**Small camera drone flown through goggles**

**Who and why**
- Hobby pilots who film indoors and in gardens, close to people and furniture. They need a palm-sized four-rotor drone with ringed propellers that carries the digital video system our brand already sells.
- Mid-priced: cost matters, but a shaky picture loses the sale.

**Targets**
- At most 125 mm long and wide, and 70 mm high over the antennas, without battery.
- At most 85 g without battery.
- At least 3 minutes of mixed flying on one pack.
- Full thrust at least 2.5 times the take-off weight.
- No visible propeller shake in the picture at hover.
- Camera tilt set by hand, from level to at least 25 degrees up.
- Takes bumps into walls at walking pace (1.5 m/s) undamaged.
- Battery changed without tools, and firmly held in flight.
- Motors and propellers replaced without soldering.
- Memory card and USB port reachable without taking anything apart.

**Must fit**
- Our two-cell pack: 7.4 V, 450 mAh, 16 x 14 x 60 mm (each side may vary by 0.5 mm), 28 g, XT30 plug.
- Video transmitter: 32.5 x 30.5 x 14.5 mm, 28 g, with the USB port and card slot on one long side. It needs at least 7.4 V and up to 9 W.
- Its camera: 20 mm wide, 8 g, an M2 thread in each side, on a 115 mm cable.
- Two 5.8 GHz antennas on thin leads, and a 2.4 GHz radio receiver.

**Making**
- 30,000 a year, built under contract.
- The maker moulds plastics and rubber, mills sheet metal and assembles electronics. It can't cut carbon laminate.

The designer's answer:

**Where the video unit goes**

The transmitter is the largest and heaviest thing on board, so it settles the layout. I first try to sink it between the rotors. With 45 mm propellers in rings 54.2 mm across, the rotors must move out until the rings clear its corners, and the drone becomes about 122 mm wide. The width just fits, but the arms get 8 mm longer and a ring stands partly in front of the USB port. I put the unit above the rotors instead. The rotors close up to a 57.1 mm square (80.8 mm across the diagonal) and the guard is 111.3 mm wide.

The unit's corners reach over the propeller discs, so propellers above their motors would force it up onto taller legs, clear of the blades. I hang the motors upside down under one plate and let the propellers push. The same plate then carries the motors below and the video unit above, and its arms lie in the slower air going into the rotors, not in the jet. From the ground up, the stack is the pack in its cage to 17 mm, the rings from 18.4 to 23.3, the control board at 27, the plate at 32 and the transmitter from 35.5 to 50.

A 51 mm propeller would also fit the width, at about 123 mm, and would need some 12% less ideal power to hover. But it would leave only 1 mm on each side for a bumper round the rings, so I stay with a stock 45 mm part with three blades.

**Thrust and the arms**

The bought parts come to about 58 g and our own pieces to about 19 g. That makes 77 g, against the 71.2 g in my specification, so I calculate with the heavier figure: 105 g with the pack, or 0.26 N per rotor at hover. I estimate 23,800 rpm and 1.4 mNm for that. At 44,000 rpm thrust rises with the square of speed to about 0.85 N, at 5 mNm. An 1102 outrunner of 14,000 rpm/V gives 0.68 mNm per ampere and is rated for 2 mNm, with 5 at its peak. Hover is comfortable; full throttle is for seconds only. The propeller's crush ribs should carry about 25 mNm on the 1.5 mm shaft, five times the peak.

The plate must be stiff. An arm is 4.4 x 1.5 mm and stands 25 mm out from the diamond-shaped frame in the middle. Full thrust gives 0.85 x 25 = 21 Nmm, or 13 MPa on a section modulus of 1.65 mm³, and bends the arm by 0.05 mm in aluminium. The same arm moulded in PA6 would lift by more than 1 mm. Carbon laminate would save about 2.5 g, but the maker can't cut it, so the plate is routed from 7075-T6 sheet and anodised.

**Rings, posts and the battery**

The guard is one PA12 moulding (the model still says PA6): four rings, the webs between them, four posts and the battery cage. Each ring opens upward like a bell mouth from a 47 mm throat, which leaves 1 mm at the blade tips. At this volume a mould pays, and I shape the guard for two halves without slides. The webs and ribs are drafted both ways from the height of the rims, and the cage's roof bars don't lie over its floor.

The control board's holes are on a 26 mm square. Set straight, each of its posts would stand 22 mm from the nearest rotor axis, inside the throat. Turned by 45 degrees, they stand in the gaps between rings, and the 32 mm board's edges stay 0.9 mm outside the throat circles.

The pack slides in from the rear until its nose meets a stop. Its middle then lies about 1 mm behind the rotors' centre, while the transmitter sits 3 mm behind it to offset part of the camera's weight. A strap would cope with any pack, but it is a loose part. I mould a spring tongue into the floor, which the pack bends by 1.5 mm, or 1 to 2 mm over its tolerance.

**Keeping the shake out of the picture**

At hover the rotors shake the frame at 23,800 / 60 = 397 Hz. I estimate 13 N/mm along the axis for a small hollow silicone damper. Four of them under the camera alone, at 8.3 g, would ring at about 400 Hz, exactly the wrong place. So camera, transmitter and antennas share one bracket on the dampers. With 41 g on them the same four ring near 180 Hz and pass about a quarter of the shake along that axis. An unbalanced rotor mostly shakes sideways, though: how the dampers ring that way and in rocking has still to be worked out.

The bracket is moulded in PP. The transmitter snaps up into four corner hooks and needs no screws. The hooks' legs spread to let it in, and can't once their feet are held in the plate. The long sides stay open for the port and card. The camera pivots between two cheeks on M2 screws, with lugs that stop it at level and at 30 degrees. Full throttle puts at most 1.2 mNm on this pivot (9 g at 32 m/s², less than 4 mm off the axis), against an estimated 10 mNm of friction. A TPU ring protects the lens, and silicone mounts let the antennas give.

**Power and leads**

One eight-layer board holds the flight controller and four speed controllers. The pack can sag to 6.8 V, below what the transmitter accepts, so a step-up converter feeds it 9 V at up to 1.2 A, or 10.8 W for its 9 W. The board sits on silicone grommets, and a steel tube in each takes the frame screw's force. Because the plate conducts, the battery leads are insulated right down to the board.

Motor wires could be soldered, which carries the current best, but then a motor change needs an iron. I use small 1.25 mm plugs, but they run far over their 1 A rating: about 2.4 A at hover and 7.6 A at the peak. They could melt or cut out a motor in flight, so connectors rated for 7.6 A must replace them; their room has to be worked out, since the plate leaves only 4 mm above the board.

**Putting it together**

Inserts and receiver go into the guard, then the board on its posts, then the plate with motors and dampers, held by four M2 screws. The head is built apart. Its antennas are pushed in while the transmitter still hangs by its leads; then the transmitter snaps home and the camera is fitted. The head is screwed on from below through the rings, and the propellers go on last. Undoing the head's own four screws and the video plug frees the whole video system.

**Against the brief**

- Size: met, as long as the bumper adds no more than 6.8 mm a side. Without it the drone is 111.3 mm wide and as long, since the battery plug ends level with the rings, and about 62 mm high over the antenna tips. In flight the pack's own plug adds to the length.
- Mass: about 77 g without the control board's chips and the wires, which leaves 8 g for those, the new connectors, the catch and the bumper. To be checked once they are designed.
- Flight time: 3.3 Wh at an estimated mean of 50 W gives 4 minutes, or 3.2 using 80% of the pack. That isn't shown to be enough: 8 g more needs some 12% more ideal power to hover. The mean must be worked out again, and tested, with those parts on board.
- Thrust: 3.4 N against 1.03 N of weight, 3.3 times, or 3.1 at the full 85 g. Met on the estimate; to be measured.
- Shake: to be tested. I estimate that the arms themselves ring at 290 to 320 Hz, so the rotors pass through that below hover speed.
- Tilt: the range is met, from 0 to 30 degrees. The friction that holds it is to be tested.
- Bumps: 105 g at 1.5 m/s is 0.12 J. A ring that gives by 1 mm touches the blades, and stopping within 1 mm takes 120 N on average, far too much for a wall about 1 mm thick. Missed: the rings need a soft bumper, its depth still to be worked out. The battery leads are kept short to make room for it: a plug trailing 11.4 mm behind the rings would leave 2.3 mm of length to spare, and still nearly 40 N. Even 6.8 mm at each end leaves 15 N or more. Whether a ring gives by less than 1 mm under that must be worked out, and the rings stiffened if not; then a bump test must show that the blades stay clear.
- Battery: changing it without tools is met. Its hold is not: at full throttle the pack pushes down with 0.9 N. Its middle lies behind the tongue, so holding its tail up takes 1.4 N there (0.9 x 21.7 / 14.1, with levers from the front post), and I expect only about 1.2 N on the thinnest pack. A tail-first bump, even one cushioned over 10 mm, pulls with 3 N (0.028 x 1.5² / 0.02) against some 0.7 N of friction. A sprung catch behind and under the pack's tail, opened with a finger, must keep it from sliding out or sagging. Its shape has to be worked out, since a tongue run back from the floor would lie under the rear roof bar and need a slide in the mould.
- Repairs without soldering: met for the propellers, if the plate is held right over the motor: they go on with about 35 N, which could bend a free arm for good (35 x 25 / 1.65 = 530 MPa, against a yield of some 500). The instructions and the assembly fixture must see to that. For the motors it isn't met safely with the overloaded plugs; the fit and heating of the new connectors must be tested.
- Card and USB port: met. Both face the open long side, and the port's middle is 4.2 mm above the plate, enough for a plug 8 mm thick.
- Cost: not costed; that must be done before release. Routing 30,000 plates is the step to watch.

There is no switch or fuse. The radio disarms the motors, and the XT30 plug is the only hard disconnect.

The model that follows has neither the new connectors nor the catch or the bumper. Its release waits for all three.

design.py (build123d, millimetres) builds the pieces and their assembly, and ends with product, the parts list, where each made piece names the folder of its shop programs. Its other words: bodies: what moves as one, the first standing still; joins: how the copies of a body hold; joints: a tree, each at 0 in the pose drawn; holds_by: the pair that keeps a setting, or hand, or load; stops: copies that meet at the end of a range; cables: drawn only; order: each copy with the way it comes from, and how far; show: about six seconds of the product at work; yearly: how many are made in a year; spec: the ratings, loads, sizes and flows of such a product; drives: what moves each axis; tools: tool points with their payload; balances: it walks, flies, swims or balances. Part 1 of 2:

FILE: design.py
import math
from functools import cache

from build123d import *

# Ducted 2S pusher camera quadcopter. The nose points to -x, the left side to -y; it stands on its battery cage.

# Rotors
WHEELBASE = 80.8
ROTOR = WHEELBASE / 2 / math.sqrt(2)
ARM_TURN = {"front left": 225, "rear left": 315, "rear right": 45, "front right": 135}
BLADE_TURN = {"front left": 33, "rear left": 25, "rear right": 104, "front right": 103}
CCW, CW = ("front left", "rear right"), ("rear left", "front right")

# Guard: four bell-mouthed ducts, sections as (radius, height)
DUCT_BOTTOM, DUCT_THROAT_Z, DUCT_RIM_Z, DUCT_TOP = 18.4, 18.8, 22.7, 23.3
DUCT_THROAT, DUCT_RIM = 23.5, 27.1
DUCT_INSIDE = [(DUCT_THROAT, DUCT_THROAT_Z), (24.4, 21.1), (26.3, DUCT_TOP)]
DUCT_OUTSIDE = [(26.9, 22.3), (25.4, 20.8), (24.7, DUCT_THROAT_Z)]
WEB_OUT, WEB_R, WEB_T, WEB_SWEEP = 42, 19, 1.1, 40
RIB_BOTTOM, RIB_TOP, RIB_T, RIB_L, RIB_PITCH = 18.6, 23.1, 1.1, 16, 3.2
BRIDGE_AT, BRIDGE_W, BRIDGE_L, BRIDGE_BOTTOM = 29.4, 1.2, 8, 21.3
WEB_BLEND, BRIDGE_BLEND, GATE_PAD_W, GATE_PAD_T = 1, 0.6, 2.6, 0.15
POST_D, POST_TOP = 5.4, 25
INSERT_D, INSERT_L = 3, 4  # heat-set insert M2
DRAFT, LEAST_DRAFT, LEAD_IN = 1, 0.6, 0.3

# Battery cage, for a 2S 450 mAh pack of 16 x 14 x 60, half a millimetre more or less. The pack is not fitted; it goes in from the rear.
PACK_W, PACK_H, PACK_KG = 16, 14, 0.028
CAGE_T, CAGE_WALL, CAGE_PLAY, CAGE_RAIL_H = 1.2, 1.3, 0.6, 2.6
CAGE_IN, CAGE_ROOF = PACK_W / 2 + 0.5, CAGE_T + PACK_H + CAGE_PLAY
FLOOR_BAR, ROOF_BAR = (3, 6.8), (8.6, 10.3)  # from and to along x
CAGE_LEAD_L, CAGE_LEAD = 0.8, 30  # each bar's rear edge leads the pack in
RAMP_END, RAMP_NOSE = -7.3, 0.25  # the front roof bar has a ramp of its full height, since the tongue lifts the pack's nose
TONGUE_W, TONGUE_BLEND, TONGUE_END, TONGUE_PRELOAD = (3, 5.5), 4, -6.4, 1.5  # a tapered spring tongue presses the pack against the flat roof bars and the front post
TONGUE_ROOT, TONGUE_RISE, TONGUE_SPAN = FLOOR_BAR[0], CAGE_PLAY + TONGUE_PRELOAD, TONGUE_W[1] + 2 * TONGUE_BLEND
FLOOR_RIM, FLOOR_BLEND = 0.3, 1  # the floor is open beside the tongue, so that its bar twists over its whole length
POST_LEAD = 0.5  # the front post reaches down to the roof's level, with a lead-in, and keeps the pack from rocking on the tongue
PACK_STOP_W, PACK_STOP_Z = (8, 3), 12.8  # the front bridge reaches down to stop the pack in its balanced place
CREASE_SLOPE = (ROOF_BAR[0] - FLOOR_BAR[1] - 0.2) / (CAGE_ROOF - CAGE_T)
LEG = [(9.4, 0), (9.4, CAGE_T), (13.6, 20.6), (12.4, RIB_TOP), (8.6, RIB_TOP), (5.2, CAGE_RAIL_H)]

# Main plate
PLATE_Z, PLATE_T = 32, 1.5
PLATE_TOP = PLATE_Z + PLATE_T
ARM_W, SIDE_BAR_Y, SIDE_BAR_W, DIAMOND_W, CROSS_BAR_W = 4.4, 30.8, 2, 1.5, 1.6
PAD_LOBE_R, PAD_HUB_R, PAD_BLEND_R, INSIDE_R = 2, 3, 3, 0.8
DIAMOND, DIAMOND_R = 30.6, 2.3
SHAFT_HOLE, MOTOR_HOLE, FRAME_HOLE = 4, 1.5, 2.2
DAMPER_HOLE = 4.4
DAMPER_X, DAMPER_Y, DAMPER_LOBE_R = (-16.3, 21.4), 11.8, 3.2

# Control board: holes on the 26 mm whoop square, set as a diamond
STACK, BOARD_CORNER_R, BOARD_HOLE, BOARD_T, BOARD_Z, BOARD_TURN = 26, 3, 4, 1, 27, 45
BOARD_W, BOARD_TOP, STACK_R = STACK + 2 * BOARD_CORNER_R, BOARD_Z + BOARD_T, STACK / math.sqrt(2)
SOCKET_SIDE, SOCKET_PITCH, SOCKET_PIN_HOLE = 7.4, 1.25, 0.5  # PicoBlade 1.25, three ways
SOCKET_W, SOCKET_H, SOCKET_BACK, SOCKET_FRONT, SOCKET_WALL = 5.5, 3.4, 1, 4.5, 0.5
SOCKET_ROW = 11.3
SOCKET_HAND = {"front left": 1, "rear left": -1, "rear right": 1, "front right": -1}
PLUG_IN, PLUG_OUT, PLUG_GRIP = 2.6, 1.5, 0.04
LEAD_X, LEAD_Y, LEAD_HOLE = 14.5, 3.9, 2
CAP_X, CAP_PITCH, CAP_HOLE, CAP_D, CAP_L, CAP_Z = 9, 2, 0.8, 5, 11, 22.6
VIDEO_X, VIDEO_W, VIDEO_L, VIDEO_H, VIDEO_PITCH = -12.6, 8, 4.3, 2.9, 1  # JST SH, six ways
SERVICE_EDGE, SERVICE_OUT, SERVICE_SIDE, SERVICE_W = "front right", 12.9, -7, 6  # USB on a JST SH of four ways: under the board's edge, it opens over a duct's rim
RECEIVER_PADS = [(-5, y) for y in (-4.4, -3.1, 3.1, 4.4)]

# Rubber parts
GROMMET_D, GROMMET_BORE, GROMMET_GROOVE_Z, GROMMET_SQUEEZE = 5, 2.9, 30.7, 0.2  # squeezed so much at each end
SPACER_D, SPACER_BORE = 3, 2.1  # a tube in each grommet stands on the insert and takes the frame screw's clamping force
DAMPER_D, DAMPER_BORE, DAMPER_H, DAMPER_SQUEEZE = 5.6, 2.9, 1.5, 0.15  # squeezed so much at each end
DAMPER_RIM_H, DAMPER_TIP_D, DAMPER_LIP = 0.8, 3.8, 0.4  # each ball narrows to a lip, which alone holds the bracket
DAMPER_WAIST_BORE, DAMPER_HOLLOW_D, DAMPER_HOLLOW_Z = 3.4, 4.2, 0.6  # the waist stands clear of the spigot, so that the balls flex

# Motor 1102: three M1.4 on a 6.6 circle, 1.5 shaft. Heights count down from its mounting face.
MOTOR_PCD, MOTOR_THREAD, MOTOR_BASE_T, MOTOR_LOBE_R = 6.6, 1.4, 1.5, 1.4
SHAFT_D, SHAFT_L, MOTOR_SEAT = 1.5, 15, 9
TUBE_D, TUBE_L, BEARING_D, BEARING_W = 4.8, 6.2, 4, 1.2  # two ball bearings 681X
STATOR_D, STATOR_H, STATOR_Z, TEETH, MAGNETS = 11, 2, 3.4, 9, 12
BELL_D, BELL_T, BELL_Z, BELL_H, AIR_GAP = 13.8, 0.4, 3, 3.1, 0.15

# Propeller, a stock part: stations along the blade as (radius, trailing edge y, z, leading edge y, z, thickness), above the hub's lower face
PROP_D, BLADES, HUB_D, HUB_H = 45, 3, 4.2, 6.2
HUB_BORE, HUB_RIBS, HUB_RIB_D, HUB_RIB_L, HUB_GRIP = 1.52, 3, 0.3, 2.6, 1.46  # only its crush ribs are tight, by 0.04: with 12 MPa in the hub they carry 25 N mm and go on with 35 N
BLADE = [(1, -0.9, 1.9, 1.2, 4.2, 1.1), (2.6, -0.9, 1.7, 3.3, 4.5, 1), (4.6, -0.6, 1.6, 5.6, 4.9, 0.8), (7.5, -0.3, 1.5, 7.4, 5.1, 0.7),
         (12, 0.2, 1.5, 8.1, 5, 0.6), (16.5, 0.1, 1.8, 7, 4.4, 0.5), (20, 0, 2, 5.4, 3.7, 0.4), (23, 0, 2.1, 3.5, 3.1, 0.3)]
CAMBER, BLADE_EDGE = 0.05, 0.12
PROP_Z = PLATE_Z - MOTOR_SEAT - HUB_H

# Video transmitter: 32.5 x 30.5 x 14.5, M1.6 on a 25.5 square
UNIT_X, UNIT_L, UNIT_W, UNIT_H, UNIT_R, UNIT_SCREWS, UNIT_BELLY = 3, 32.5, 30.5, 14.5, 3, 25.5, 1
BELLY_L, BELLY_W, LID_BEVEL, LID_BEVEL_L, EAR_L, CLAMP_X, SEAM_W = 25, 27.5, 2.1, 17.4, 5.7, 10.4, 0.2
USB_AT, USB_W, USB_H, USB_DEEP = (5.6, 2.2), 8.9, 3.2, 6.5  # USB-C receptacle
UNIT_PORT_Z, UNIT_LEAD_Y = 3.3, 6  # the six-way socket and the antenna leads' notches in its rear face

# Bracket
HEIGHT, STRAP_T, RAIL_IN, RAIL_OUT = 51.5, 1.5, 10, 12.2
STRAP_Z, FOOT_Z = HEIGHT - STRAP_T, PLATE_TOP + DAMPER_H
UNIT_Z, LEDGE_Z = STRAP_Z - UNIT_H, STRAP_Z - UNIT_H + UNIT_BELLY
SEAT_PLAY = 0.15
SEAT = UNIT_L / 2 + SEAT_PLAY
WAIST_IN, WAIST_OUT, WAIST_L, SHOULDER_L, WINDOW_L = 5.2, 7.3, 6, 12, 7.4
FRONT_BAR, REAR_BAR, FRONT_POST_X, CHEEK_X = (-19.6, -15), (22.3, 23.5), -16.6, -20.1
STRUT_T, STRUT_Z, KNEE_X, KNEE_R, NOSE_R = 1.9, 36.9, -23.2, 5, 2.7
FLARE_X, FLARE = -28, 1.4  # the lower strut widens into its foot by a straight taper
GUSSET_AT, GUSSET_T, GUSSET_OUT, GUSSET_Z = 1, 1.3, 15, (39.5, 43.5)
HOOK_L, HOOK_OUT, HOOK_KNEE, HOOK_ROOT, HOOK_FROM, HOOK_TOP = 2.6, 17.1, 0.9, 3.1, 0.4, 37.6  # a hook wraps each of the transmitter's corners
LEDGE_W, LEDGE_LAND, LEDGE_LEAD = 0.7, 0.2, 33  # its square ledge snaps under the corner, with a lead-in from below
BOSS_D, BOSS_TOP = 3.8, 40
SPIGOT_D, SPIGOT_Z = DAMPER_BORE, PLATE_Z - DAMPER_H  # each foot reaches through its damper, and the screw is tightened on its end
PILOT_D, PILOT_L, BRACKET_SCREW_D, BRACKET_SCREW_L, WASHER_HEAD_D = 1.1, 8.4, 1.6, 8, 5
REAR_WINDOW_W, REAR_WINDOW_TOP = 8.4, 49.5
STRAP_BEND_R, STRAP_EDGE_R = 1.5, 0.4
POST_END = HEIGHT - STRAP_EDGE_R

# Antennas
ANTENNA_AT, ANTENNA_RAKE, ANTENNA_D, ANTENNA_SEAT = (26.2, 7.8, 48.6), 40, 4.4, 5.4
HOLDER_D, HOLDER_FRONT, HOLDER_BORE = 6.4, 20.6, 4.1
DIPOLE_D, DIPOLE_FROM, DIPOLE_FEED, DIPOLE_TIP, MOUNT_BORE, MOUNT_END = 2, -6.6, 8, 21.2, 1.8, 11.4  # along the antenna

# Camera: 21.2 x 20 x 19.5 with M2 side holes. Its sizes count from the pivot, rearward along the lens axis.
PIVOT, TILT, TILT_MOST = (-32.4, 0, 37.8), 25, 30
CAMERA_W, CAMERA_H, CAMERA_R, LENS_Z = 20, 19.5, 5.6, -3
NOSE_X, COLLAR_X, SEAM_X, CAMERA_BACK, CAMERA_END = -9.3, -6.3, -4, 8.2, 10.7
BARREL_D, GLASS_D, HOLE_PITCH, EAR_T, EAR_Z = 14.4, 12, 5.4, 3.6, (-8.4, 2.4)
HOOD_D, HOOD_BORE, CHIN_W, CHIN_DROP, CHIN_OUT = 19, 14, 7.4, 10.9, 0.7
STOP_L, STOP_W, STOP_DROP = 3.6, 1.6, 4.2  # a lug inside each cheek ends the tilt
PIVOT_HOLE, PIVOT_SINK_D, PIVOT_SINK, CAMERA_THREAD_L, SPOT_D = 2.2, 3.8, 0.7, 3.2, 2.9

# Battery lead, receiver
XT30_X, XT30_Z, XT30_L, XT30_W, XT30_H, XT30_PITCH = 44, 27, 11.5, 10.2, 5.2, 5  # the plug ends level with the ducts
LEAD_D, LEAD_CORE, LEAD_Z, SLEEVE_L, SLEEVE_D = 2, 1.7, 30, 8.6, 2.4  # 18 AWG
XT30_FLANGE, XT30_WAIST = 0.7, 3.6
RECEIVER_L, RECEIVER_W, RECEIVER_H, AERIAL_END = 21, 11, 2.6, 34  # the aerial is 31 long, a quarter wave at 2.4 GHz

UP, DOWN = (Align.CENTER, Align.CENTER, Align.MIN), (Align.CENTER, Align.CENTER, Align.MAX)
sin, cos, tan = (lambda a, f=f: f(math.radians(a)) for f in (math.sin, math.cos, math.tan))


def polar(r, turn):
    return r * cos(turn), r * sin(turn)


def both_sides(half):
    """A half outline on +y, closed by its mirror image."""
    return [*half, *[(x, -y) for x, y in reversed(half)]]


def both_ends(half):
    return [*half, *[(-x, y) for x, y in reversed(half)]]


def outline(points):
    """A polygon in place, whichever way round its corners are listed."""
    area = sum(a[0] * b[1] - a[1] * b[0] for a, b in zip(points, [*points[1:], points[0]]))
    return Face(Wire.make_polygon(points if area > 0 else points[::-1]))


def inside_corners(sketch):
    """The corners of a flat outline at which a cutter leaves its radius."""
    face, found = sketch.faces()[0], []
    ends = [(edge @ t, edge % t * (1 - 2 * t)) for edge in face.edges() for t in (0, 1)]
    for corner in sketch.vertices():
        a, b = [way for at, way in ends if (at - Vector(corner)).length < 1e-4]
        if (a + b).length > 0.05 and not face.is_inside(Vector(corner) + (a + b).normalized() * 0.05):
            found.append(corner)
    return found


def turned(points):
    """A solid of revolution about z, from (radius, height) corners."""
    with BuildPart() as body:
        with BuildSketch(Plane.XZ):
            add(outline(points))
        revolve(axis=Axis.Z)
    return body.part


def cage_crease(z):
    return FLOOR_BAR[1] + 0.1 + (z - CAGE_T) * CREASE_SLOPE


def drafted_section(centre, thickness, low, high):
    """A wall's section, thickest at the guard's parting line."""
    side = [(thickness / 2 - abs(z - DUCT_RIM_Z) * tan(DRAFT), z) for z in (low, DUCT_RIM_Z, high)]
    return outline([(centre + x, z) for x, z in both_ends(side)])


ROTOR_AT = {name: polar(WHEELBASE / 2, turn) for name, turn in ARM_TURN.items()}
STACK_AT = [polar(STACK_R, 90 * k) for k in range(4)]
DAMPER_AT = [(x, side * DAMPER_Y) for x in DAMPER_X for side in (-1, 1)]
MOTOR_SCREW_AT = [(x + dx, y + dy) for name, (x, y) in ROTOR_AT.items() for k in range(3) for dx, dy in [polar(MOTOR_PCD / 2, ARM_TURN[name] + 120 * k)]]
MOTOR_PLACE = {name: Location((*ROTOR_AT[name], PLATE_Z), (0, 0, turn)) for name, turn in ARM_TURN.items()}
SOCKET_PLACE = {name: Rot(Z=turn) * Pos(SOCKET_ROW, SOCKET_HAND[name] * SOCKET_SIDE, BOARD_TOP) for name, turn in ARM_TURN.items()}
SERVICE_PLACE = Rot(Z=ARM_TURN[SERVICE_EDGE]) * Location((SERVICE_OUT, SOCKET_HAND[SERVICE_EDGE] * SERVICE_SIDE, BOARD_Z), (180, 0, 0))
BOARD_PLACE = Location((0, 0, BOARD_Z), (0, 0, BOARD_TURN))
CORNER_AT = (UNIT_L / 2 - UNIT_R, UNIT_W / 2 - UNIT_R)
STOP_CREASE = PIVOT[2] - CAMERA_BACK * tan(TILT_MOST / 2)
CAMERA_PLACE = Location(PIVOT, (0, TILT, 0))
ANTENNA_PLACE = [Location((ANTENNA_AT[0], side * ANTENNA_AT[1], ANTENNA_AT[2]), (0, 90 - ANTENNA_RAKE, 0)) for side in (-1, 1)]


def on_board(x, y):
    """A place in the product, in the board's own axes."""
    return x * cos(BOARD_TURN) + y * sin(BOARD_TURN), y * cos(BOARD_TURN) - x * sin(BOARD_TURN)


def make_guard():
    with BuildPart() as bowl:
        with BuildSketch(Plane.XZ):
            with BuildLine():
                Polyline(DUCT_OUTSIDE[-1], (DUCT_OUTSIDE[-1][0] - 0.2, DUCT_BOTTOM), (0, DUCT_BOTTOM), (0, DUCT_TOP), (DUCT_RIM - 0.5, DUCT_TOP))
                ThreePointArc((DUCT_RIM - 0.5, DUCT_TOP), (DUCT_RIM, DUCT_RIM_Z), DUCT_OUTSIDE[0])
                ThreePointArc(*DUCT_OUTSIDE)
            make_face()
        revolve(axis=Axis.Z)
    with BuildPart() as air:
        with BuildSketch(Plane.XZ):
            with BuildLine():
                ThreePointArc(*DUCT_INSIDE)
                Polyline(DUCT_INSIDE[-1], (DUCT_INSIDE[-1][0] + 1, DUCT_TOP + 0.6), (0, DUCT_TOP + 0.6), (0, DUCT_BOTTOM - 0.2), (DUCT_THROAT + 0.3, DUCT_BOTTOM - 0.2), DUCT_INSIDE[0])
            make_face()
        revolve(axis=Axis.Z)
    with BuildPart() as web:
        with BuildSketch(Plane.XZ.rotated((0, 0, -WEB_SWEEP))):
            add(drafted_section(WEB_R + WEB_T / 2, WEB_T, RIB_BOTTOM, RIB_TOP))
        revolve(axis=Axis.Z, revolution_arc=2 * WEB_SWEEP)
    with BuildSketch() as gaps:  # the two windows between neighbouring ducts
        add(outline(both_sides([(STACK_R, ROTOR / 2), (WEB_OUT + 4, ROTOR / 2)])))
        with Locations((ROTOR, ROTOR), (ROTOR, -ROTOR)):
            Circle(DUCT_RIM - 0.15, mode=Mode.SUBTRACT)
        with Locations((WEB_OUT + WEB_R, 0)):
            Circle(WEB_R + WEB_T - 0.1, mode=Mode.SUBTRACT)
        with Locations((BRIDGE_AT, 0)):
            Rectangle(BRIDGE_W - 0.15, BRIDGE_L, mode=Mode.SUBTRACT)
        roots = [(tuple(v)[:2], WEB_BLEND if v.X > BRIDGE_AT + BRIDGE_W else BRIDGE_BLEND) for v in gaps.vertices() if v.X > STACK_R + 1]
        for at, r in roots:
            fillet(gaps.vertices().sort_by_distance(at)[0], r)
    with BuildPart() as link:  # all that joins two neighbouring ducts
        with BuildSketch(Plane.XY.offset(BRIDGE_BOTTOM)):  # blends at the roots of web and bridge
            for at, r in roots:
                with Locations(at):
                    Circle(2.2 * r)
            add(gaps.sketch, mode=Mode.SUBTRACT)
            with Locations((WEB_OUT + WEB_R, 0)):
                Circle(WEB_R + WEB_T / 2, mode=Mode.SUBTRACT)
        extrude(amount=RIB_TOP - BRIDGE_BOTTOM)
        add(Pos(WEB_OUT + WEB_R) * Rot(Z=180) * web.part)
        with BuildSketch(Plane.XZ):
            add(drafted_section(BRIDGE_AT, BRIDGE_W, BRIDGE_BOTTOM, RIB_TOP))
        extrude(amount=BRIDGE_L / 2, both=True)
        with BuildSketch(Plane.XZ):
            for side in (-1, 1):
                add(drafted_section(STACK_R + side * RIB_PITCH / 2, RIB_T, RIB_BOTTOM, RIB_TOP))
        extrude(amount=RIB_L / 2, both=True)
        with Locations((STACK_R, 0)):
            add(turned([(0, RIB_BOTTOM), *[(POST_D / 2 - abs(z - DUCT_RIM_Z) * tan(DRAFT), z) for z in (RIB_BOTTOM, DUCT_RIM_Z, POST_TOP)], (0, POST_TOP)]))
    with BuildPart() as wall:  # a quarter of the cage's sides; the inner face is drafted both ways from a crease
        for z in (0, RIB_TOP):
            crease, inner, outer = cage_crease(z), CAGE_IN + z * tan(LEAST_DRAFT), CAGE_IN + CAGE_WALL + z * tan(DRAFT)
            with BuildSketch(Plane.XY.offset(z)):
                add(outline([(0, inner), (crease, inner), (crease + 5.5, inner + 5.5 * 2 * tan(LEAST_DRAFT) / CREASE_SLOPE), (crease + 5.5, outer), (0, outer)]))
        loft(ruled=True)
        with BuildSketch(Plane.XZ):
            add(outline(both_ends(LEG)))
        extrude(amount=2 * CAGE_IN, both=True, mode=Mode.INTERSECT)
    with BuildPart() as cage:
        add(wall.part)
        mirror(about=Plane.YZ)
        mirror(about=Plane.XZ)
        lead = CAGE_LEAD_L * tan(CAGE_LEAD)
        with BuildSketch(Plane.XZ):  # the floor and the two roof bars
            end = FLOOR_BAR[1]
            add(outline([(-end, 0), (end, 0), (end, CAGE_T - lead), (end - CAGE_LEAD_L, CAGE_T), (-end, CAGE_T)]))
            for start, end in (ROOF_BAR, (-ROOF_BAR[1], -ROOF_BAR[0])):
                add(outline([(start, CAGE_ROOF), (end - CAGE_LEAD_L, CAGE_ROOF), (end, CAGE_ROOF + lead), (end, CAGE_ROOF + CAGE_T), (start, CAGE_ROOF + CAGE_T)]))
        extrude(amount=CAGE_IN + CAGE_WALL - 0.3, both=True)
        with BuildSketch(Plane.XZ):
            start, top = -ROOF_BAR[0] - CAGE_LEAD_L, CAGE_ROOF + CAGE_T
            add(outline([(start, CAGE_ROOF), (RAMP_END, top - RAMP_NOSE), (RAMP_END, top), (start, top)]))
        extrude(amount=RECEIVER_W / 2, both=True)
        tip = -FLOOR_BAR[1]
        with Locations((TONGUE_ROOT, 0)):  # room for the tongue
            Box(TONGUE_ROOT - tip, TONGUE_SPAN, CAGE_T, align=(Align.MAX, Align.CENTER, Align.MIN), mode=Mode.SUBTRACT)
        with BuildSketch(Plane.XZ) as tongue:
            add(outline([(TONGUE_ROOT, 0), (TONGUE_ROOT, CAGE_T), (TONGUE_END, CAGE_T + TONGUE_RISE), (tip, CAGE_T + TONGUE_RISE - 0.1), (tip, TONGUE_RISE), (TONGUE_END, TONGUE_RISE)]))
            fillet(tongue.vertices().sort_by(Axis.Y)[-1], 1.5)
        extrude(amount=TONGUE_SPAN / 2, both=True)
        with BuildSketch() as window:  # one on each side of the tongue
            rim = CAGE_IN - FLOOR_RIM
            add(outline([(tip, TONGUE_W[0] / 2), (TONGUE_ROOT, TONGUE_W[1] / 2), (TONGUE_ROOT, rim), (tip, rim)]))
            for y, r in ((TONGUE_W[1] / 2, TONGUE_BLEND), (rim, FLOOR_BLEND)):
                fillet(window.vertices().sort_by_distance((TONGUE_ROOT, y, 0))[0], r)
            mirror(about=Plane.XZ)
        extrude(amount=CAGE_T + TONGUE_RISE, mode=Mode.SUBTRACT)
    with BuildPart() as stop:  # for the pack's nose
        with BuildSketch(Plane.XZ):
            add(drafted_section(-BRIDGE_AT, BRIDGE_W + 0.2, PACK_STOP_Z, RIB_TOP - 0.3))
        extrude(amount=BRIDGE_L / 2, both=True)
        with BuildSketch(Plane.YZ):
            add(outline(both_ends([(PACK_STOP_W[1] / 2, PACK_STOP_Z), (PACK_STOP_W[0] / 2, DUCT_BOTTOM), (PACK_STOP_W[0] / 2 + 0.5, DUCT_THROAT_Z), (PACK_STOP_W[0] / 2 + 0.5, RIB_TOP)])))
        extrude(amount=-WEB_OUT, mode=Mode.INTERSECT)
    with BuildPart() as guard:
        with Locations(*ROTOR_AT.values()):
            add(bowl.part)
        with PolarLocations(0, 4):
            add(link.part)
        add([cage.part, stop.part])
        with Locations((-STACK_R, 0)):  # the front post's foot, on the pack
            post = lambda z: POST_D / 2 - (DUCT_RIM_Z - z) * tan(DRAFT)
            add(turned([(0, CAGE_ROOF), (post(CAGE_ROOF) - POST_LEAD, CAGE_ROOF), *[(post(z), z) for z in (CAGE_ROOF + POST_LEAD, RIB_BOTTOM)], (0, RIB_BOTTOM)]))
        with BuildSketch(Plane.YZ):  # a flat pad on each side web
            for side in (-1, 1):
                add(drafted_section(side * (WEB_OUT - WEB_T / 2 + GATE_PAD_T), WEB_T, RIB_BOTTOM, RIB_TOP))
        extrude(amount=GATE_PAD_W / 2, both=True)
        with Locations(*ROTOR_AT.values()):
            add(air.part, mode=Mode.SUBTRACT)
        with Locations(*STACK_AT):
            add(turned([(0, 0), (INSERT_D / 2, 0), (INSERT_D / 2, POST_TOP - LEAD_IN), (INSERT_D / 2 + LEAD_IN, POST_TOP), (0, POST_TOP)]), mode=Mode.SUBTRACT)
    return guard.part


def make_main_plate():
    with BuildSketch() as pad:
        Circle(PAD_HUB_R)
        with PolarLocations(MOTOR_PCD / 2, 3):
            Circle(PAD_LOBE_R)
        fillet(inside_corners(pad), PAD_BLEND_R)
    with BuildPart() as plate:
        with BuildSketch() as plan:
            RectangleRounded(DIAMOND, DIAMOND, DIAMOND_R, rotation=BOARD_TURN)
            RectangleRounded(DIAMOND - 2 * DIAMOND_W, DIAMOND - 2 * DIAMOND_W, DIAMOND_R, rotation=BOARD_TURN, mode=Mode.SUBTRACT)
            with Locations(*STACK_AT):
                Circle(DIAMOND_R - 0.1)
            for turn in (45, 135):
                Rectangle(WHEELBASE, ARM_W, rotation=turn)
            with GridLocations(0, 2 * SIDE_BAR_Y, 1, 2):
                Rectangle(2 * ROTOR + MOTOR_PCD * cos(45), SIDE_BAR_W)
            with GridLocations(2 * STACK_R, 0, 2, 1):
                Rectangle(CROSS_BAR_W, 2 * DAMPER_Y)
            with PolarLocations(WHEELBASE / 2, 4, start_angle=45):
                add(pad.sketch)
            with Locations(*DAMPER_AT):
                Circle(DAMPER_LOBE_R)
            near, far = DAMPER_Y - DAMPER_LOBE_R, DAMPER_Y + DAMPER_LOBE_R
            for side in (-1, 1):  # the lobes reach over to their arms
                add(outline([(-STACK_R, side * near), (-STACK_R, side * DAMPER_Y), (-DAMPER_Y, side * DAMPER_Y), (-near, side * near)]))
                add(outline([(DAMPER_X[1], side * near), (DAMPER_X[1], side * far), (far, side * far), (near, side * near)]))
            fillet(inside_corners(plan), INSIDE_R)
        extrude(amount=PLATE_T)
        for places, d in ((ROTOR_AT.values(), SHAFT_HOLE), (MOTOR_SCREW_AT, MOTOR_HOLE), (STACK_AT, FRAME_HOLE), (DAMPER_AT, DAMPER_HOLE)):
            with Locations(*places):
                Hole(d / 2)
    return plate.part


def bracket_reliefs():
    """Draft on the side frame's inner face: its posts open downward, its cheek upward."""
    with BuildPart() as wedges:
        for low, high, start, end in ((STRAP_Z, FOOT_Z, CHEEK_X, UNIT_X - SEAT), (PIVOT[2] + NOSE_R, HEIGHT, CHEEK_X, PIVOT[0] - NOSE_R), (STRAP_Z, FOOT_Z, UNIT_X + SEAT, ANTENNA_AT[0])):
            with BuildSketch(Plane.YZ.offset(start)):
                add(outline([(RAIL_IN, low), (RAIL_IN + abs(high - low) * tan(LEAST_DRAFT), high), (RAIL_IN, high)]))
            extrude(amount=end - start)
    return wedges.part.solids()


def holder_parting(x):
    return x, ANTENNA_AT[2] - 0.1 + (x - ANTENNA_AT[0]) * tan(ANTENNA_RAKE)


def corner_hook():
    """Round the transmitter's rear right corner, about that corner's centre."""
    wall, ledge = UNIT_R + SEAT_PLAY, UNIT_R - LEDGE_W
    foot, root, out = (y - CORNER_AT[1] for y in (DAMPER_Y, GUSSET_OUT - 0.3, HOOK_OUT))
    with BuildPart() as hook:
        with BuildSketch(Plane.XY.offset(FOOT_Z)) as plan:
            add(outline([(wall - HOOK_L, HOOK_FROM), (wall + 0.2, HOOK_FROM), (wall + 0.2, foot), (wall + HOOK_ROOT, foot), (wall + HOOK_ROOT, root), (wall + HOOK_KNEE, out), (wall - HOOK_L, out)]))
            fillet(plan.vertices().group_by(Axis.Y)[-1].sort_by(Axis.X)[-1], 1.2)
        extrude(amount=HOOK_TOP - FOOT_Z)
        mouth = ledge + (LEDGE_Z - LEDGE_LAND - FOOT_Z) * tan(LEDGE_LEAD)
        add(turned([(0, FOOT_Z), (mouth, FOOT_Z), (ledge, LEDGE_Z - LEDGE_LAND), (ledge, LEDGE_Z), (wall, LEDGE_Z), (wall, HOOK_TOP), (0, HOOK_TOP)]), mode=Mode.SUBTRACT)
    return hook.part


def make_bracket():
    (px, _, pz), (_, crease) = PIVOT, holder_parting(REAR_BAR[1])
    with BuildPart() as boss:
        with BuildSketch():
            Circle(BOSS_D / 2)
            Rectangle(BOSS_D, BOSS_D / 2, align=(Align.CENTER, Align.MAX))
            split(bisect_by=Plane.XZ.offset(DAMPER_Y - RAIL_IN), keep=Keep.BOTTOM)
        extrude(amount=BOSS_TOP - FOOT_Z, taper=DRAFT)
        fillet(boss.edges().group_by(Axis.Z)[-1].sort_by(Axis.Y)[1:], 1.2)
    with BuildPart() as side:  # the +y side frame, with its posts and feet
        with BuildSketch(Plane.XZ.offset(-RAIL_OUT)) as frame:
            slope = math.degrees(math.atan2(HEIGHT - pz, KNEE_X - px) - math.asin(NOSE_R / math.hypot(HEIGHT - pz, KNEE_X - px)))
            brow = (px - NOSE_R * sin(slope), pz + NOSE_R * cos(slope))
            knee = brow[0] + (HEIGHT - brow[1]) / tan(slope)
            add(outline([(UNIT_X - SEAT - (HEIGHT - FOOT_Z) * tan(LEAST_DRAFT), FOOT_Z), (UNIT_X - SEAT, HEIGHT), (knee, HEIGHT), brow, (px, pz), (px, STRUT_Z), (FRONT_POST_X, STRUT_Z), (FRONT_POST_X, FOOT_Z)]))
            fillet(frame.vertices().sort_by_distance((knee, HEIGHT, 0))[0], KNEE_R)
            with Locations((px, pz)):
                Circle(NOSE_R)
            with BuildSketch(mode=Mode.PRIVATE) as window:
                under = lambda z: (knee + STRUT_T / sin(slope) - (HEIGHT - z) / tan(slope), z)
                add(outline([under(STRUT_Z + STRUT_T), (FRONT_POST_X, STRUT_Z + STRUT_T), (FRONT_POST_X, STRAP_Z), under(STRAP_Z)]))
                fillet(window.vertices().sort_by_distance((*under(STRAP_Z), 0))[0], KNEE_R - STRUT_T)
                fillet(window.vertices().sort_by(Axis.X)[0], 1.4)
                fillet(window.vertices().group_by(Axis.X)[-1].sort_by(Axis.Y)[-1], 1)
            add(window.sketch, mode=Mode.SUBTRACT)
        extrude(amount=RAIL_OUT - RAIL_IN)
        fillet(side.faces().sort_by(Axis.Y)[-1].edges().sort_by(Axis.Z)[-1], STRAP_EDGE_R)  # on down the cheek and round its nose
        with BuildSketch(Plane.XY.offset(STRUT_Z)):
            add(outline([(FLARE_X, RAIL_OUT), (DAMPER_X[0], RAIL_OUT), (DAMPER_X[0], RAIL_OUT + FLARE)]))
        extrude(amount=STRUT_T)
        for z in (FOOT_Z, crease, POST_END):  # the rear post, drafted on every face
            lean, back = (POST_END - z) * tan(LEAST_DRAFT), REAR_BAR[1] + (HEIGHT - crease - abs(z - crease)) * tan(LEAST_DRAFT)
            with BuildSketch(Plane.XY.offset(z)):
                add(outline([(UNIT_X + SEAT + lean, RAIL_IN), (back, RAIL_IN), (back, RAIL_OUT + lean), (UNIT_X + SEAT + lean, RAIL_OUT + lean)]))
        loft(ruled=True)
        with Locations(*[(x, DAMPER_Y, FOOT_Z) for x in DAMPER_X]):
            add(boss.part)
        add(bracket_reliefs(), mode=Mode.SUBTRACT)
        for end in (-1, 1):
            x = lambda d: UNIT_X + end * (SEAT + d)
            for z, out in ((FOOT_Z, GUSSET_OUT), (GUSSET_Z[0], GUSSET_OUT), (GUSSET_Z[1], RAIL_OUT)):  # a gusset
                lean = (z - FOOT_Z) * tan(DRAFT)
                with BuildSketch(Plane.XY.offset(z)):
                    add(outline([(x(GUSSET_AT + lean), DAMPER_Y), (x(GUSSET_AT + GUSSET_T - lean), DAMPER_Y), (x(GUSSET_AT + GUSSET_T - lean), out - lean), (x(GUSSET_AT + lean), out - lean)]))
            loft(ruled=True)
        hook = Pos(UNIT_X + CORNER_AT[0], CORNER_AT[1]) * corner_hook()
        add([hook, hook.mirror(Plane.YZ.offset(UNIT_X))])
        with Locations(*[(x, DAMPER_Y, SPIGOT_Z) for x in DAMPER_X]):
            r, length, mouth = SPIGOT_D / 2, FOOT_Z - SPIGOT_Z, PILOT_D / 2 + PILOT_L * tan(LEAST_DRAFT)
            add(turned([(0, 0), (r - 0.2, 0), (r - length * tan(LEAST_DRAFT), LEAD_IN), (r, length), (0, length)]))
            add(turned([(0, 0), (mouth + 0.1, 0), (mouth, LEAD_IN), (PILOT_D / 2, PILOT_L), (0, PILOT_L)]), mode=Mode.SUBTRACT)
        with BuildSketch(Plane.XZ.offset(-RAIL_IN)):
            near, far, top = px + CAMERA_BACK, px + CAMERA_BACK + STOP_L, STRUT_Z + STRUT_T  # the camera's back meets one face when level, the other when raised
            add(outline([(near, pz - STOP_DROP), (far, pz - STOP_DROP), (far, top), (near + (top - STOP_CREASE) * tan(TILT_MOST), top), (near, STOP_CREASE)]))
        extrude(amount=STOP_W)
        with Locations(Location((px, RAIL_IN, pz), (90, 0, 0))):
            Cylinder(PIVOT_HOLE / 2, 3 * (RAIL_OUT - RAIL_IN), mode=Mode.SUBTRACT)
        with Locations(Location((px, RAIL_OUT, pz), (90, 0, 0))):
            Cylinder(PIVOT_SINK_D / 2, 2 * PIVOT_SINK, mode=Mode.SUBTRACT)
    with BuildPart() as holder:  # an antenna's socket
        with Locations(ANTENNA_PLACE[1]):
            Cylinder(HOLDER_D / 2, 3 * ANTENNA_SEAT, align=DOWN)
        with BuildSketch(Plane.XZ):  # its ends are drafted both ways
            add(outline([(x + end * abs(up) * tan(2 * DRAFT), z + end * up) for end, (x, z) in ((1, holder_parting(HOLDER_FRONT)), (-1, holder_parting(ANTENNA_AT[0]))) for up in (-HOLDER_D, 0, HOLDER_D)]))
        extrude(amount=-RAIL_OUT, mode=Mode.INTERSECT)
        low, half = holder_parting(REAR_BAR[0])[1], REAR_WINDOW_W / 2
        with BuildPart():  # the rear wall, with a window for the antenna leads
            with BuildSketch(Plane.XZ):
                lean = lambda z: (HEIGHT - z) * tan(LEAST_DRAFT)
                add(outline([(REAR_BAR[0], HEIGHT), (REAR_BAR[0] - lean(low), low), (REAR_BAR[1], low), (REAR_BAR[1] + lean(crease), crease), (REAR_BAR[1], HEIGHT)]))
            extrude(amount=-RAIL_IN - 0.5)
            with BuildSketch(Plane.YZ):
                add(outline([(0, FOOT_Z), (0, REAR_WINDOW_TOP), (half - 0.8, REAR_WINDOW_TOP), (half, REAR_WINDOW_TOP - 0.8), (half + (REAR_WINDOW_TOP - FOOT_Z) * tan(LEAST_DRAFT), FOOT_Z)]))
            extrude(amount=ANTENNA_AT[0], mode=Mode.SUBTRACT)
        for way, keep in ((1, Keep.BOTTOM), (-1, Keep.TOP)):  # a hood ahead of the wall's rear face, a cradle behind it
            with BuildPart(mode=Mode.SUBTRACT):
                with BuildSketch(Plane(ANTENNA_PLACE[1])):
                    Circle(HOLDER_BORE / 2)
                    add(outline(both_sides([(0, HOLDER_BORE / 2), (way * HOLDER_D, HOLDER_BORE / 2 + HOLDER_D * tan(DRAFT))])))
                extrude(amount=3 * ANTENNA_SEAT, both=True)
                split(bisect_by=Plane.YZ.offset(REAR_BAR[1]), keep=keep)
    with BuildPart() as bracket:
        with BuildSketch(Plane.XY.offset(STRAP_Z)) as straps:
            bend = (RAIL_OUT - RAIL_IN) * tan(20)
            add(outline(both_sides([(FRONT_BAR[0], RAIL_OUT), (UNIT_X - SHOULDER_L + bend, RAIL_OUT), (UNIT_X - WAIST_L + bend, WAIST_OUT),
                                    (UNIT_X + WAIST_L - bend, WAIST_OUT), (UNIT_X + SHOULDER_L - bend, RAIL_OUT), (REAR_BAR[1], RAIL_OUT)])))
            for end, far in ((-1, FRONT_BAR[1]), (1, REAR_BAR[0])):
                add(outline(both_sides([(far, RAIL_IN), (UNIT_X + end * SHOULDER_L, RAIL_IN), (UNIT_X + end * WAIST_L, WAIST_IN)])), mode=Mode.SUBTRACT)
            fillet([v for v in straps.vertices() if abs(v.X - UNIT_X) < SHOULDER_L + 0.1 and abs(v.Y) > WAIST_IN + 0.1], STRAP_BEND_R)
            with Locations((UNIT_X, 0)):
                RectangleRounded(WINDOW_L, 2 * WAIST_IN, 0.4, mode=Mode.SUBTRACT)
        extrude(amount=STRAP_T)
        fillet(bracket.edges().group_by(Axis.Z)[-1].filter_by(lambda edge: edge.center().X < REAR_BAR[0] - 0.1), STRAP_EDGE_R)
        for half in (side.part, holder.part):
            add([half, half.mirror(Plane.XZ)])
        with BuildSketch(Plane.XZ):  # the rear edge is bevelled square to the antennas
            add(outline([(REAR_BAR[1] - 0.6, HEIGHT), (REAR_BAR[1] + 0.12, HEIGHT), (REAR_BAR[1] + 0.12, HEIGHT - 0.6)]))
        extrude(amount=GUSSET_OUT, both=True, mode=Mode.SUBTRACT)
    return bracket.part


def camber_line(station, t):
    """A point of the blade's mean line, from the trailing (0) to the leading edge (1), and the way across it."""
    r, y0, z0, y1, z1, _ = station
    chord = Vector(0, y1 - y0, z1 - z0)
    across = Vector(0, -chord.Z, chord.Y).normalized()
    return Vector(r, y0, z0) + chord * t + across * (4 * CAMBER * chord.length * t * (1 - t)), across


def blade_section(station):
    """Round at the nose, thickest a third behind it, and run out to a thin trailing edge."""
    steps = (0, 0.2, 0.45, 0.67, 0.85, 0.96, 1)
    half = lambda t: (BLADE_EDGE + (station[5] - BLADE_EDGE) * 2.6 * t * (1 - t) ** 0.5) / 2
    upper, lower = ([camber_line(station, t)[0] + Vector(0, 0, way * half(t) / camber_line(station, t)[1].Z) for t in steps] for way in (1, -1))
    return Face(Wire([Edge.make_spline(upper, parameters=steps), Edge.make_line(upper[-1], lower[-1]), Edge.make_spline(lower, parameters=steps), Edge.make_line(lower[0], upper[0])]))


@cache
def make_propeller_ccw():
    with BuildPart() as blade:
        loft([blade_section(station) for station in BLADE])
        Cylinder(PROP_D / 2, HUB_H, align=UP, mode=Mode.INTERSECT)
    with BuildPart() as propeller:
        Cylinder(HUB_D / 2, HUB_H, align=UP)
        with PolarLocations(0, BLADES):
            add(blade.part)
        add(turned([(0, 0), (HUB_BORE / 2, 0), (HUB_BORE / 2, HUB_H - LEAD_IN), (HUB_BORE / 2 + 0.2, HUB_H), (0, HUB_H)]), mode=Mode.SUBTRACT)
        r, top = HUB_RIB_D / 2, HUB_H - LEAD_IN
        with PolarLocations(HUB_GRIP / 2 + r, HUB_RIBS):
            add(turned([(0, top - LEAD_IN - HUB_RIB_L), (r, top - LEAD_IN - HUB_RIB_L), (r, top - LEAD_IN), (r / 2, top), (0, top)]))
    return propeller.part


def make_propeller_cw():
    with BuildPart() as propeller:
        add(mirror(make_propeller_ccw(), Plane.XZ, mode=Mode.PRIVATE))
    return propeller.part


def make_lens_guard():
    with BuildPart() as guard:
        for x, d in ((NOSE_X, HOOD_D - 1.4), (NOSE_X + 0.7, HOOD_D), (COLLAR_X, HOOD_D + 0.3)):
            with BuildSketch(Plane.YZ.offset(x)):
                with Locations((0, LENS_Z)):
                    Circle(d / 2)
        loft(ruled=True)
        with BuildSketch(Plane.YZ.offset(COLLAR_X)) as chin:  # a chin with a slot, to pull the guard off by
            add(outline(both_ends([(CHIN_W / 2, LENS_Z - CHIN_DROP), (CHIN_W / 2 + 1.3, LENS_Z - BARREL_D / 2 + 0.8)])))
            fillet(chin.vertices().group_by(Axis.Y)[0], 1.6)
        extrude(amount=NOSE_X - CHIN_OUT - COLLAR_X, taper=DRAFT)
        with BuildSketch(Plane.YZ.offset(NOSE_X - CHIN_OUT)):
            with Locations((0, LENS_Z - CHIN_DROP + 1.6)):
                SlotOverall(CHIN_W - 2.6, 1.1)
        extrude(amount=2.4, mode=Mode.SUBTRACT)
        with BuildSketch(Plane.YZ.offset(NOSE_X - 0.5)):  # a brow over the glass
            with Locations((0, LENS_Z)):
                Circle(HOOD_D / 2 - 0.5)
            with Locations((0, LENS_Z + BARREL_D / 2 - 0.6)):
                Rectangle(HOOD_D, HOOD_D, align=(Align.CENTER, Align.MIN), mode=Mode.INTERSECT)
        extrude(amount=1.5)
        with Locations(Location((0, 0, LENS_Z), (0, 90, 0))):  # the bore is stretched over the lens barrel
            add(turned([(0, 2 * NOSE_X), (BARREL_D / 2 + 0.4, 2 * NOSE_X), (BARREL_D / 2 + 0.1, NOSE_X), (HOOD_BORE / 2, NOSE_X + 0.6), (HOOD_BORE / 2, COLLAR_X - 0.5), (BARREL_D / 2 + 0.1, COLLAR_X), (0, COLLAR_X)]), mode=Mode.SUBTRACT)
    return guard.part


def make_antenna_mount():
    r = ANTENNA_D / 2
    with BuildPart() as mount:
        with BuildSketch(Plane.XZ) as section:
            add(outline([(MOUNT_BORE / 2, -ANTENNA_SEAT), (r - LEAD_IN, -ANTENNA_SEAT), (r, LEAD_IN - ANTENNA_SEAT), (r, 7), (1.35, 8.8), (1.35, MOUNT_END), (0.5, MOUNT_END), (0.5, DIPOLE_FEED), (MOUNT_BORE / 2, DIPOLE_FEED)]))
            fillet([v for v in section.vertices() if 6 < v.Y < 10 and v.X > 1], 2)
        revolve(axis=Axis.Z)
    return mount.part


def make_board_grommet():
    r, waist, z = GROMMET_D / 2, BOARD_HOLE / 2, lambda at: at - POST_TOP
    with BuildPart() as grommet:
        with BuildSketch(Plane.XZ) as section:
            add(outline([(GROMMET_BORE / 2, -GROMMET_SQUEEZE), (r, -GROMMET_SQUEEZE), (r, z(BOARD_Z)), (waist, z(BOARD_Z)), (waist, z(BOARD_TOP)), (r, z(BOARD_TOP)), (r, z(GROMMET_GROOVE_Z) - 0.3),
                         (r - 0.3, z(GROMMET_GROOVE_Z)), (r, z(GROMMET_GROOVE_Z) + 0.3), (r, z(PLATE_Z) + GROMMET_SQUEEZE), (GROMMET_BORE / 2, z(PLATE_Z) + GROMMET_SQUEEZE)]))
            fillet([v for v in section.vertices().group_by(Axis.X)[-1] if abs(v.Y - z(GROMMET_GROOVE_Z)) > 0.4], 0.2)
        revolve(axis=Axis.Z)
    return grommet.part


def about_plate(half):
    """Corners (radius, height over the plate's top), run on to their mirror image under the plate."""
    return [*[(r, PLATE_T + z) for r, z in half], *[(r, -z) for r, z in reversed(half)]]


def damper_hollow():
    lip, flange, waist, widest = DAMPER_BORE / 2, DAMPER_H + DAMPER_SQUEEZE, DAMPER_WAIST_BORE / 2, DAMPER_HOLLOW_D / 2
    with BuildPart() as hollow:
        with BuildSketch(Plane.XZ) as section:
            add(outline(about_plate([(0, flange), (lip, flange), (lip, flange - DAMPER_LIP), (widest, DAMPER_HOLLOW_Z), (waist, DAMPER_HOLLOW_Z - (widest - waist))])))
            fillet(section.vertices().group_by(Axis.X)[-1], 0.3)
        revolve(axis=Axis.Z)
    return hollow.part


def make_damper():
    """Silicone of 40 Shore A: a hollow ball on each face of the plate."""
    r, flange = DAMPER_D / 2, DAMPER_H + DAMPER_SQUEEZE
    with BuildPart() as damper:
        with BuildSketch(Plane.XZ) as section:
            add(outline(about_plate([(0, flange), (DAMPER_TIP_D / 2, flange), (r, DAMPER_RIM_H), (r, 0), (DAMPER_HOLE / 2, 0)])))
            rims = section.vertices().group_by(Axis.X)[-1].sort_by(Axis.Y)
            fillet([rims[0], rims[-1]], 0.6)
        revolve(axis=Axis.Z)
        add(damper_hollow(), mode=Mode.SUBTRACT)
    return damper.part


SOCKET_PINS = {name: [on_board(*tuple((place * Pos(0, k * SOCKET_PITCH)).position)[:2]) for k in (-1, 0, 1)] for name, place in SOCKET_PLACE.items()}
LEAD_PINS = [on_board(LEAD_X, side * LEAD_Y) for side in (1, -1)]
CAP_PINS = [on_board(CAP_X, side * CAP_PITCH / 2) for side in (1, -1)]


def make_control_board():
    with BuildPart() as board:
        with BuildSketch():
            RectangleRounded(BOARD_W, BOARD_W, BOARD_CORNER_R)
        extrude(amount=BOARD_T)
        with GridLocations(STACK, STACK, 2, 2):
            Hole(BOARD_HOLE / 2)
        for places, d in ((sum(SOCKET_PINS.values(), []), SOCKET_PIN_HOLE), (LEAD_PINS, LEAD_HOLE), (CAP_PINS, CAP_HOLE)):
            with Locations(*places):
                Hole(d / 2)
    return board.part


# Bought: the motor, 12 poles on 9 teeth
def make_motor_base():
    with BuildPart() as base:
        with BuildSketch() as plan:
            Circle(PAD_HUB_R)
            with PolarLocations(MOTOR_PCD / 2, 3):
                Circle(MOTOR_LOBE_R)
        extrude(amount=-MOTOR_BASE_T)
        Cylinder(TUBE_D / 2, TUBE_L, align=DOWN)
        with BuildSketch():
            with PolarLocations(MOTOR_PCD / 2, 3):
                Circle(MOTOR_THREAD / 2)
        extrude(amount=-MOTOR_BASE_T, mode=Mode.SUBTRACT)
        add(turned([(0, 0), (BEARING_D / 2, 0), (BEARING_D / 2, -BEARING_W), (BEARING_D / 2 - 0.4, -BEARING_W), (BEARING_D / 2 - 0.4, BEARING_W - TUBE_L),
                    (BEARING_D / 2, BEARING_W - TUBE_L), (BEARING_D / 2, -TUBE_L), (0, -TUBE_L)]), mode=Mode.SUBTRACT)
    return base.part


def make_motor_bearing():
    bore, rim = SHAFT_D / 2 + 0.02, BEARING_D / 2
    face = [(bore, 0), (bore + 0.35, 0), (bore + 0.35, 0.1), (rim - 0.35, 0.1), (rim - 0.35, 0), (rim, 0)]
    return turned([*face, *[(r, BEARING_W - z) for r, z in reversed(face)]])


@cache
def make_motor_stator():
    with BuildPart() as stator:
        with BuildSketch(Plane.XY.offset(-STATOR_Z)):
            Circle(STATOR_D / 2)
            Circle(STATOR_D / 2 - 0.5, mode=Mode.SUBTRACT)
            with PolarLocations(STATOR_D / 2, TEETH, start_angle=180 / TEETH):
                Rectangle(2, 0.8, mode=Mode.SUBTRACT)
            with PolarLocations(0, TEETH):
                Rectangle(STATOR_D / 2 - 0.3, 0.9, align=(Align.MIN, Align.CENTER))
            Circle(TUBE_D / 2 + 0.5)
            Circle(TUBE_D / 2, mode=Mode.SUBTRACT)
        extrude(amount=-STATOR_H)
    return stator.part


def make_motor_windings():
    with BuildPart() as coil:
        for r, w in ((TUBE_D / 2 + 0.6, 2), (STATOR_D / 2 - 0.75, 2.9)):
            with BuildSketch(Plane.YZ.offset(r)):
                with Locations((0, -STATOR_Z - STATOR_H / 2)):
                    RectangleRounded(w, STATOR_H + 1.4, 0.8)
        loft()
        with Locations((0, 0, -STATOR_Z)):
            Box(STATOR_D, 0.9, STATOR_H, align=DOWN, mode=Mode.SUBTRACT)
    with BuildPart() as windings:
        with PolarLocations(0, TEETH):
            add(coil.part)
        add(turned([(TUBE_D / 2 + 0.3, 0.1 - STATOR_Z), (TUBE_D / 2 + 0.9, 0.1 - STATOR_Z), (TUBE_D / 2 + 0.9, 0.5 - STATOR_Z), (TUBE_D / 2 + 0.3, 0.5 - STATOR_Z)]))  # the links between coils
    return windings.part


def make_motor_flux_ring():
    return turned([(BELL_D / 2 - BELL_T, -BELL_Z), (BELL_D / 2, -BELL_Z), (BELL_D / 2, -BELL_Z - BELL_H), (BELL_D / 2 - BELL_T, -BELL_Z - BELL_H)])

def make_motor_magnets():
    with BuildPart() as magnets:
        with BuildSketch(Plane.XY.offset(-BELL_Z - 0.1)):
            Circle(BELL_D / 2 - BELL_T)
            Circle(STATOR_D / 2 + AIR_GAP + 0.1, mode=Mode.SUBTRACT)
        extrude(amount=0.1 - BELL_H)
        with Locations((0, 0, -BELL_Z)), PolarLocations(BELL_D / 2 - 1, MAGNETS):
            Box(2, 0.7, BELL_H - 0.3, align=DOWN, mode=Mode.SUBTRACT)
    return magnets.part


def make_motor_cap():
    rim, top = BELL_D / 2, -BELL_Z - BELL_H
    with BuildPart() as cap:
        add(turned([(SHAFT_D / 2, -TUBE_L), (SHAFT_D / 2 + 0.35, -TUBE_L), (SHAFT_D / 2 + 0.6, top - 0.9), (rim - 1.6, top - 0.6), (rim - 1.1, top), (rim, top), (rim, top - 0.4),
                    (rim - 1.2, top - 1.2), (HUB_D / 2 + 0.4, top - 1.7), (HUB_D / 2 - 0.2, top - 2.1), (HUB_D / 2 - 0.2, -MOTOR_SEAT), (SHAFT_D / 2, -MOTOR_SEAT)]))
        with BuildSketch():
            with BuildLine(mode=Mode.PRIVATE):
                vent = CenterArc((0, 0), rim - 2.7, 0, 62)
            with PolarLocations(0, 3):
                SlotArc(vent, 2.6)
        extrude(amount=-MOTOR_SEAT, mode=Mode.SUBTRACT)
    return cap.part


def make_motor_shaft():
    """With the retaining collar that bears on the upper bearing."""
    r = SHAFT_D / 2
    return turned([(0, 0.9), (r - 0.15, 0.9), (r, 0.75), (r, 0.5), (r + 0.6, 0.5), (r + 0.6, 0.05), (r, 0.05), (r, 0.3 - SHAFT_L), (r - 0.2, -SHAFT_L), (0, -SHAFT_L)])


# Bought: plugs, leads and small electrics
def housing(length, width, height, deep, start=0.0):
    """A side-entry socket that lies on z = 0 and opens toward +x."""
    with BuildPart() as socket:
        with Locations((start, 0, 0)):
            Box(length, width, height, align=(Align.MIN, Align.CENTER, Align.MIN))
        with Locations((start + length, 0, height / 2)):
            Box(deep, width - 2 * SOCKET_WALL, height - 2 * SOCKET_WALL, align=(Align.MAX, Align.CENTER, Align.CENTER), mode=Mode.SUBTRACT)
    return socket.part


def wire_plug(width, height, ways, pitch, out):
    """A crimp housing whose shoulder lies on x = 0, with a key slot over each contact."""
    with BuildPart() as plug:
        Box(PLUG_IN, width - 2 * SOCKET_WALL + PLUG_GRIP, height - 2 * SOCKET_WALL + PLUG_GRIP, align=(Align.MAX, Align.CENTER, Align.CENTER))
        chamfer(plug.faces().sort_by(Axis.X)[0].edges(), 0.3)
        Box(out, width, height - 0.6, align=(Align.MIN, Align.CENTER, Align.CENTER))
        with Locations((0, 0, height / 2)), GridLocations(0, pitch, 1, ways):
            Box(out, pitch / 2, 1.4, mode=Mode.SUBTRACT)
    return plug.part


def make_motor_socket():
    with BuildPart() as socket:
        add(housing(SOCKET_BACK + SOCKET_FRONT, SOCKET_W, SOCKET_H, PLUG_IN, -SOCKET_BACK))
        with GridLocations(0, SOCKET_PITCH, 1, 3):
            Cylinder(SOCKET_PIN_HOLE / 2 - 0.05, BOARD_T + 0.6, align=DOWN)
    return socket.part


def make_motor_plug():
    return wire_plug(SOCKET_W, SOCKET_H, 3, SOCKET_PITCH, PLUG_OUT)


def make_video_socket():
    return housing(VIDEO_L, VIDEO_W, VIDEO_H, PLUG_IN, -VIDEO_L / 2)


def make_video_plug():
    return wire_plug(VIDEO_W, VIDEO_H, 6, VIDEO_PITCH, 1)


def make_service_socket():
    return housing(VIDEO_L, SERVICE_W, VIDEO_H, PLUG_IN, -VIDEO_L / 2)


def make_capacitor():
    with BuildPart() as can:
        with Locations(Location((CAP_X - 1.2, 0, CAP_Z), (0, 90, 0))):
            Cylinder(CAP_D / 2, CAP_L, align=DOWN)
        fillet(can.edges().filter_by(GeomType.CIRCLE), 0.4)
        for side in (-1, 1):
            with BuildLine() as leg:
                FilletPolyline(*[(x, side * CAP_PITCH / 2, z) for x, z in ((CAP_X - 1.5, CAP_Z), (CAP_X, CAP_Z), (CAP_X, BOARD_TOP + 0.5))], radius=0.7)
            with BuildSketch(Plane(leg.line @ 0, z_dir=leg.line % 0)):
                Circle(0.25)
            sweep()
    return can.part


def battery_lead(side):
    """A silicone lead: only its tinned end in the board is bare, since the plate above conducts. The other ends in the plug's sleeve."""
    y0, y1, bare = side * LEAD_Y, side * XT30_PITCH / 2, BOARD_TOP + 0.4
    with BuildPart() as lead:
        with Locations((LEAD_X, y0, bare)):
            Cylinder(LEAD_CORE / 2, BOARD_T + 1, align=DOWN)
        with BuildLine() as bend:
            FilletPolyline((LEAD_X, y0, bare), (LEAD_X, y0, LEAD_Z), (LEAD_X + 2.2, y0, LEAD_Z), radius=1.5)
        with BuildSketch(Plane(bend.line @ 0, z_dir=bend.line % 0)):
            Circle(LEAD_D / 2)
        sweep()
        with BuildLine() as run:
            Spline((LEAD_X + 2.2, y0, LEAD_Z), (XT30_X - SLEEVE_L, y1, XT30_Z), tangents=((1, 0, 0), (1, 0, 0)))
        with BuildSketch(Plane(run.line @ 0, z_dir=run.line % 0)):
            Circle(LEAD_D / 2)
        sweep()
    return lead.part


def make_red_lead():
    return battery_lead(1)


def make_black_lead():
    return battery_lead(-1)


def make_battery_plug():
    """XT30 with its pins 5 apart, keyed by one rounded side; heat-shrink covers the solder cups."""
    with BuildPart() as plug:
        with BuildSketch(Plane.YZ) as shell:
            Rectangle(XT30_W, XT30_H)
            fillet(shell.vertices().group_by(Axis.X)[0], 2)
            fillet(shell.vertices().group_by(Axis.X)[-1], 0.6)
        extrude(amount=XT30_L)
        Box(XT30_WAIST, XT30_W, XT30_H, align=(Align.MIN, Align.CENTER, Align.CENTER), mode=Mode.SUBTRACT)
        for x, more in ((0, 0.15), (XT30_FLANGE, 0.15), (2 * XT30_FLANGE, -0.25), (XT30_WAIST, -0.25)):  # a flange, and a waist for the fingers
            with BuildSketch(Plane.YZ.offset(x)):
                offset(shell.sketch_local, more)
        loft(ruled=True)
        for x, deep in ((0, 1.2), (XT30_L, -6)):
            with BuildSketch(Plane.YZ.offset(x)):
                offset(shell.sketch_local, -0.55)
            extrude(amount=deep, mode=Mode.SUBTRACT)
        Box(1.2, 0.5, XT30_H - 1, align=(Align.MIN, Align.CENTER, Align.CENTER))
        with GridLocations(0, XT30_PITCH, 1, 2), Locations(Rot(Y=90)):
            r = SLEEVE_D / 2
            add(turned([(0, -SLEEVE_L), (r, -SLEEVE_L), (r, -3.4), (r + 0.25, -2.4), (r + 0.25, 1.2), (1, 1.2), (1, XT30_L - 1), (0, XT30_L - 1)]))
    return plug.part


def make_receiver():
    with BuildPart() as receiver:
        Box(RECEIVER_L, RECEIVER_W, RECEIVER_H, align=UP)
        fillet(receiver.edges().filter_by(Axis.X), 1)
    return receiver.part
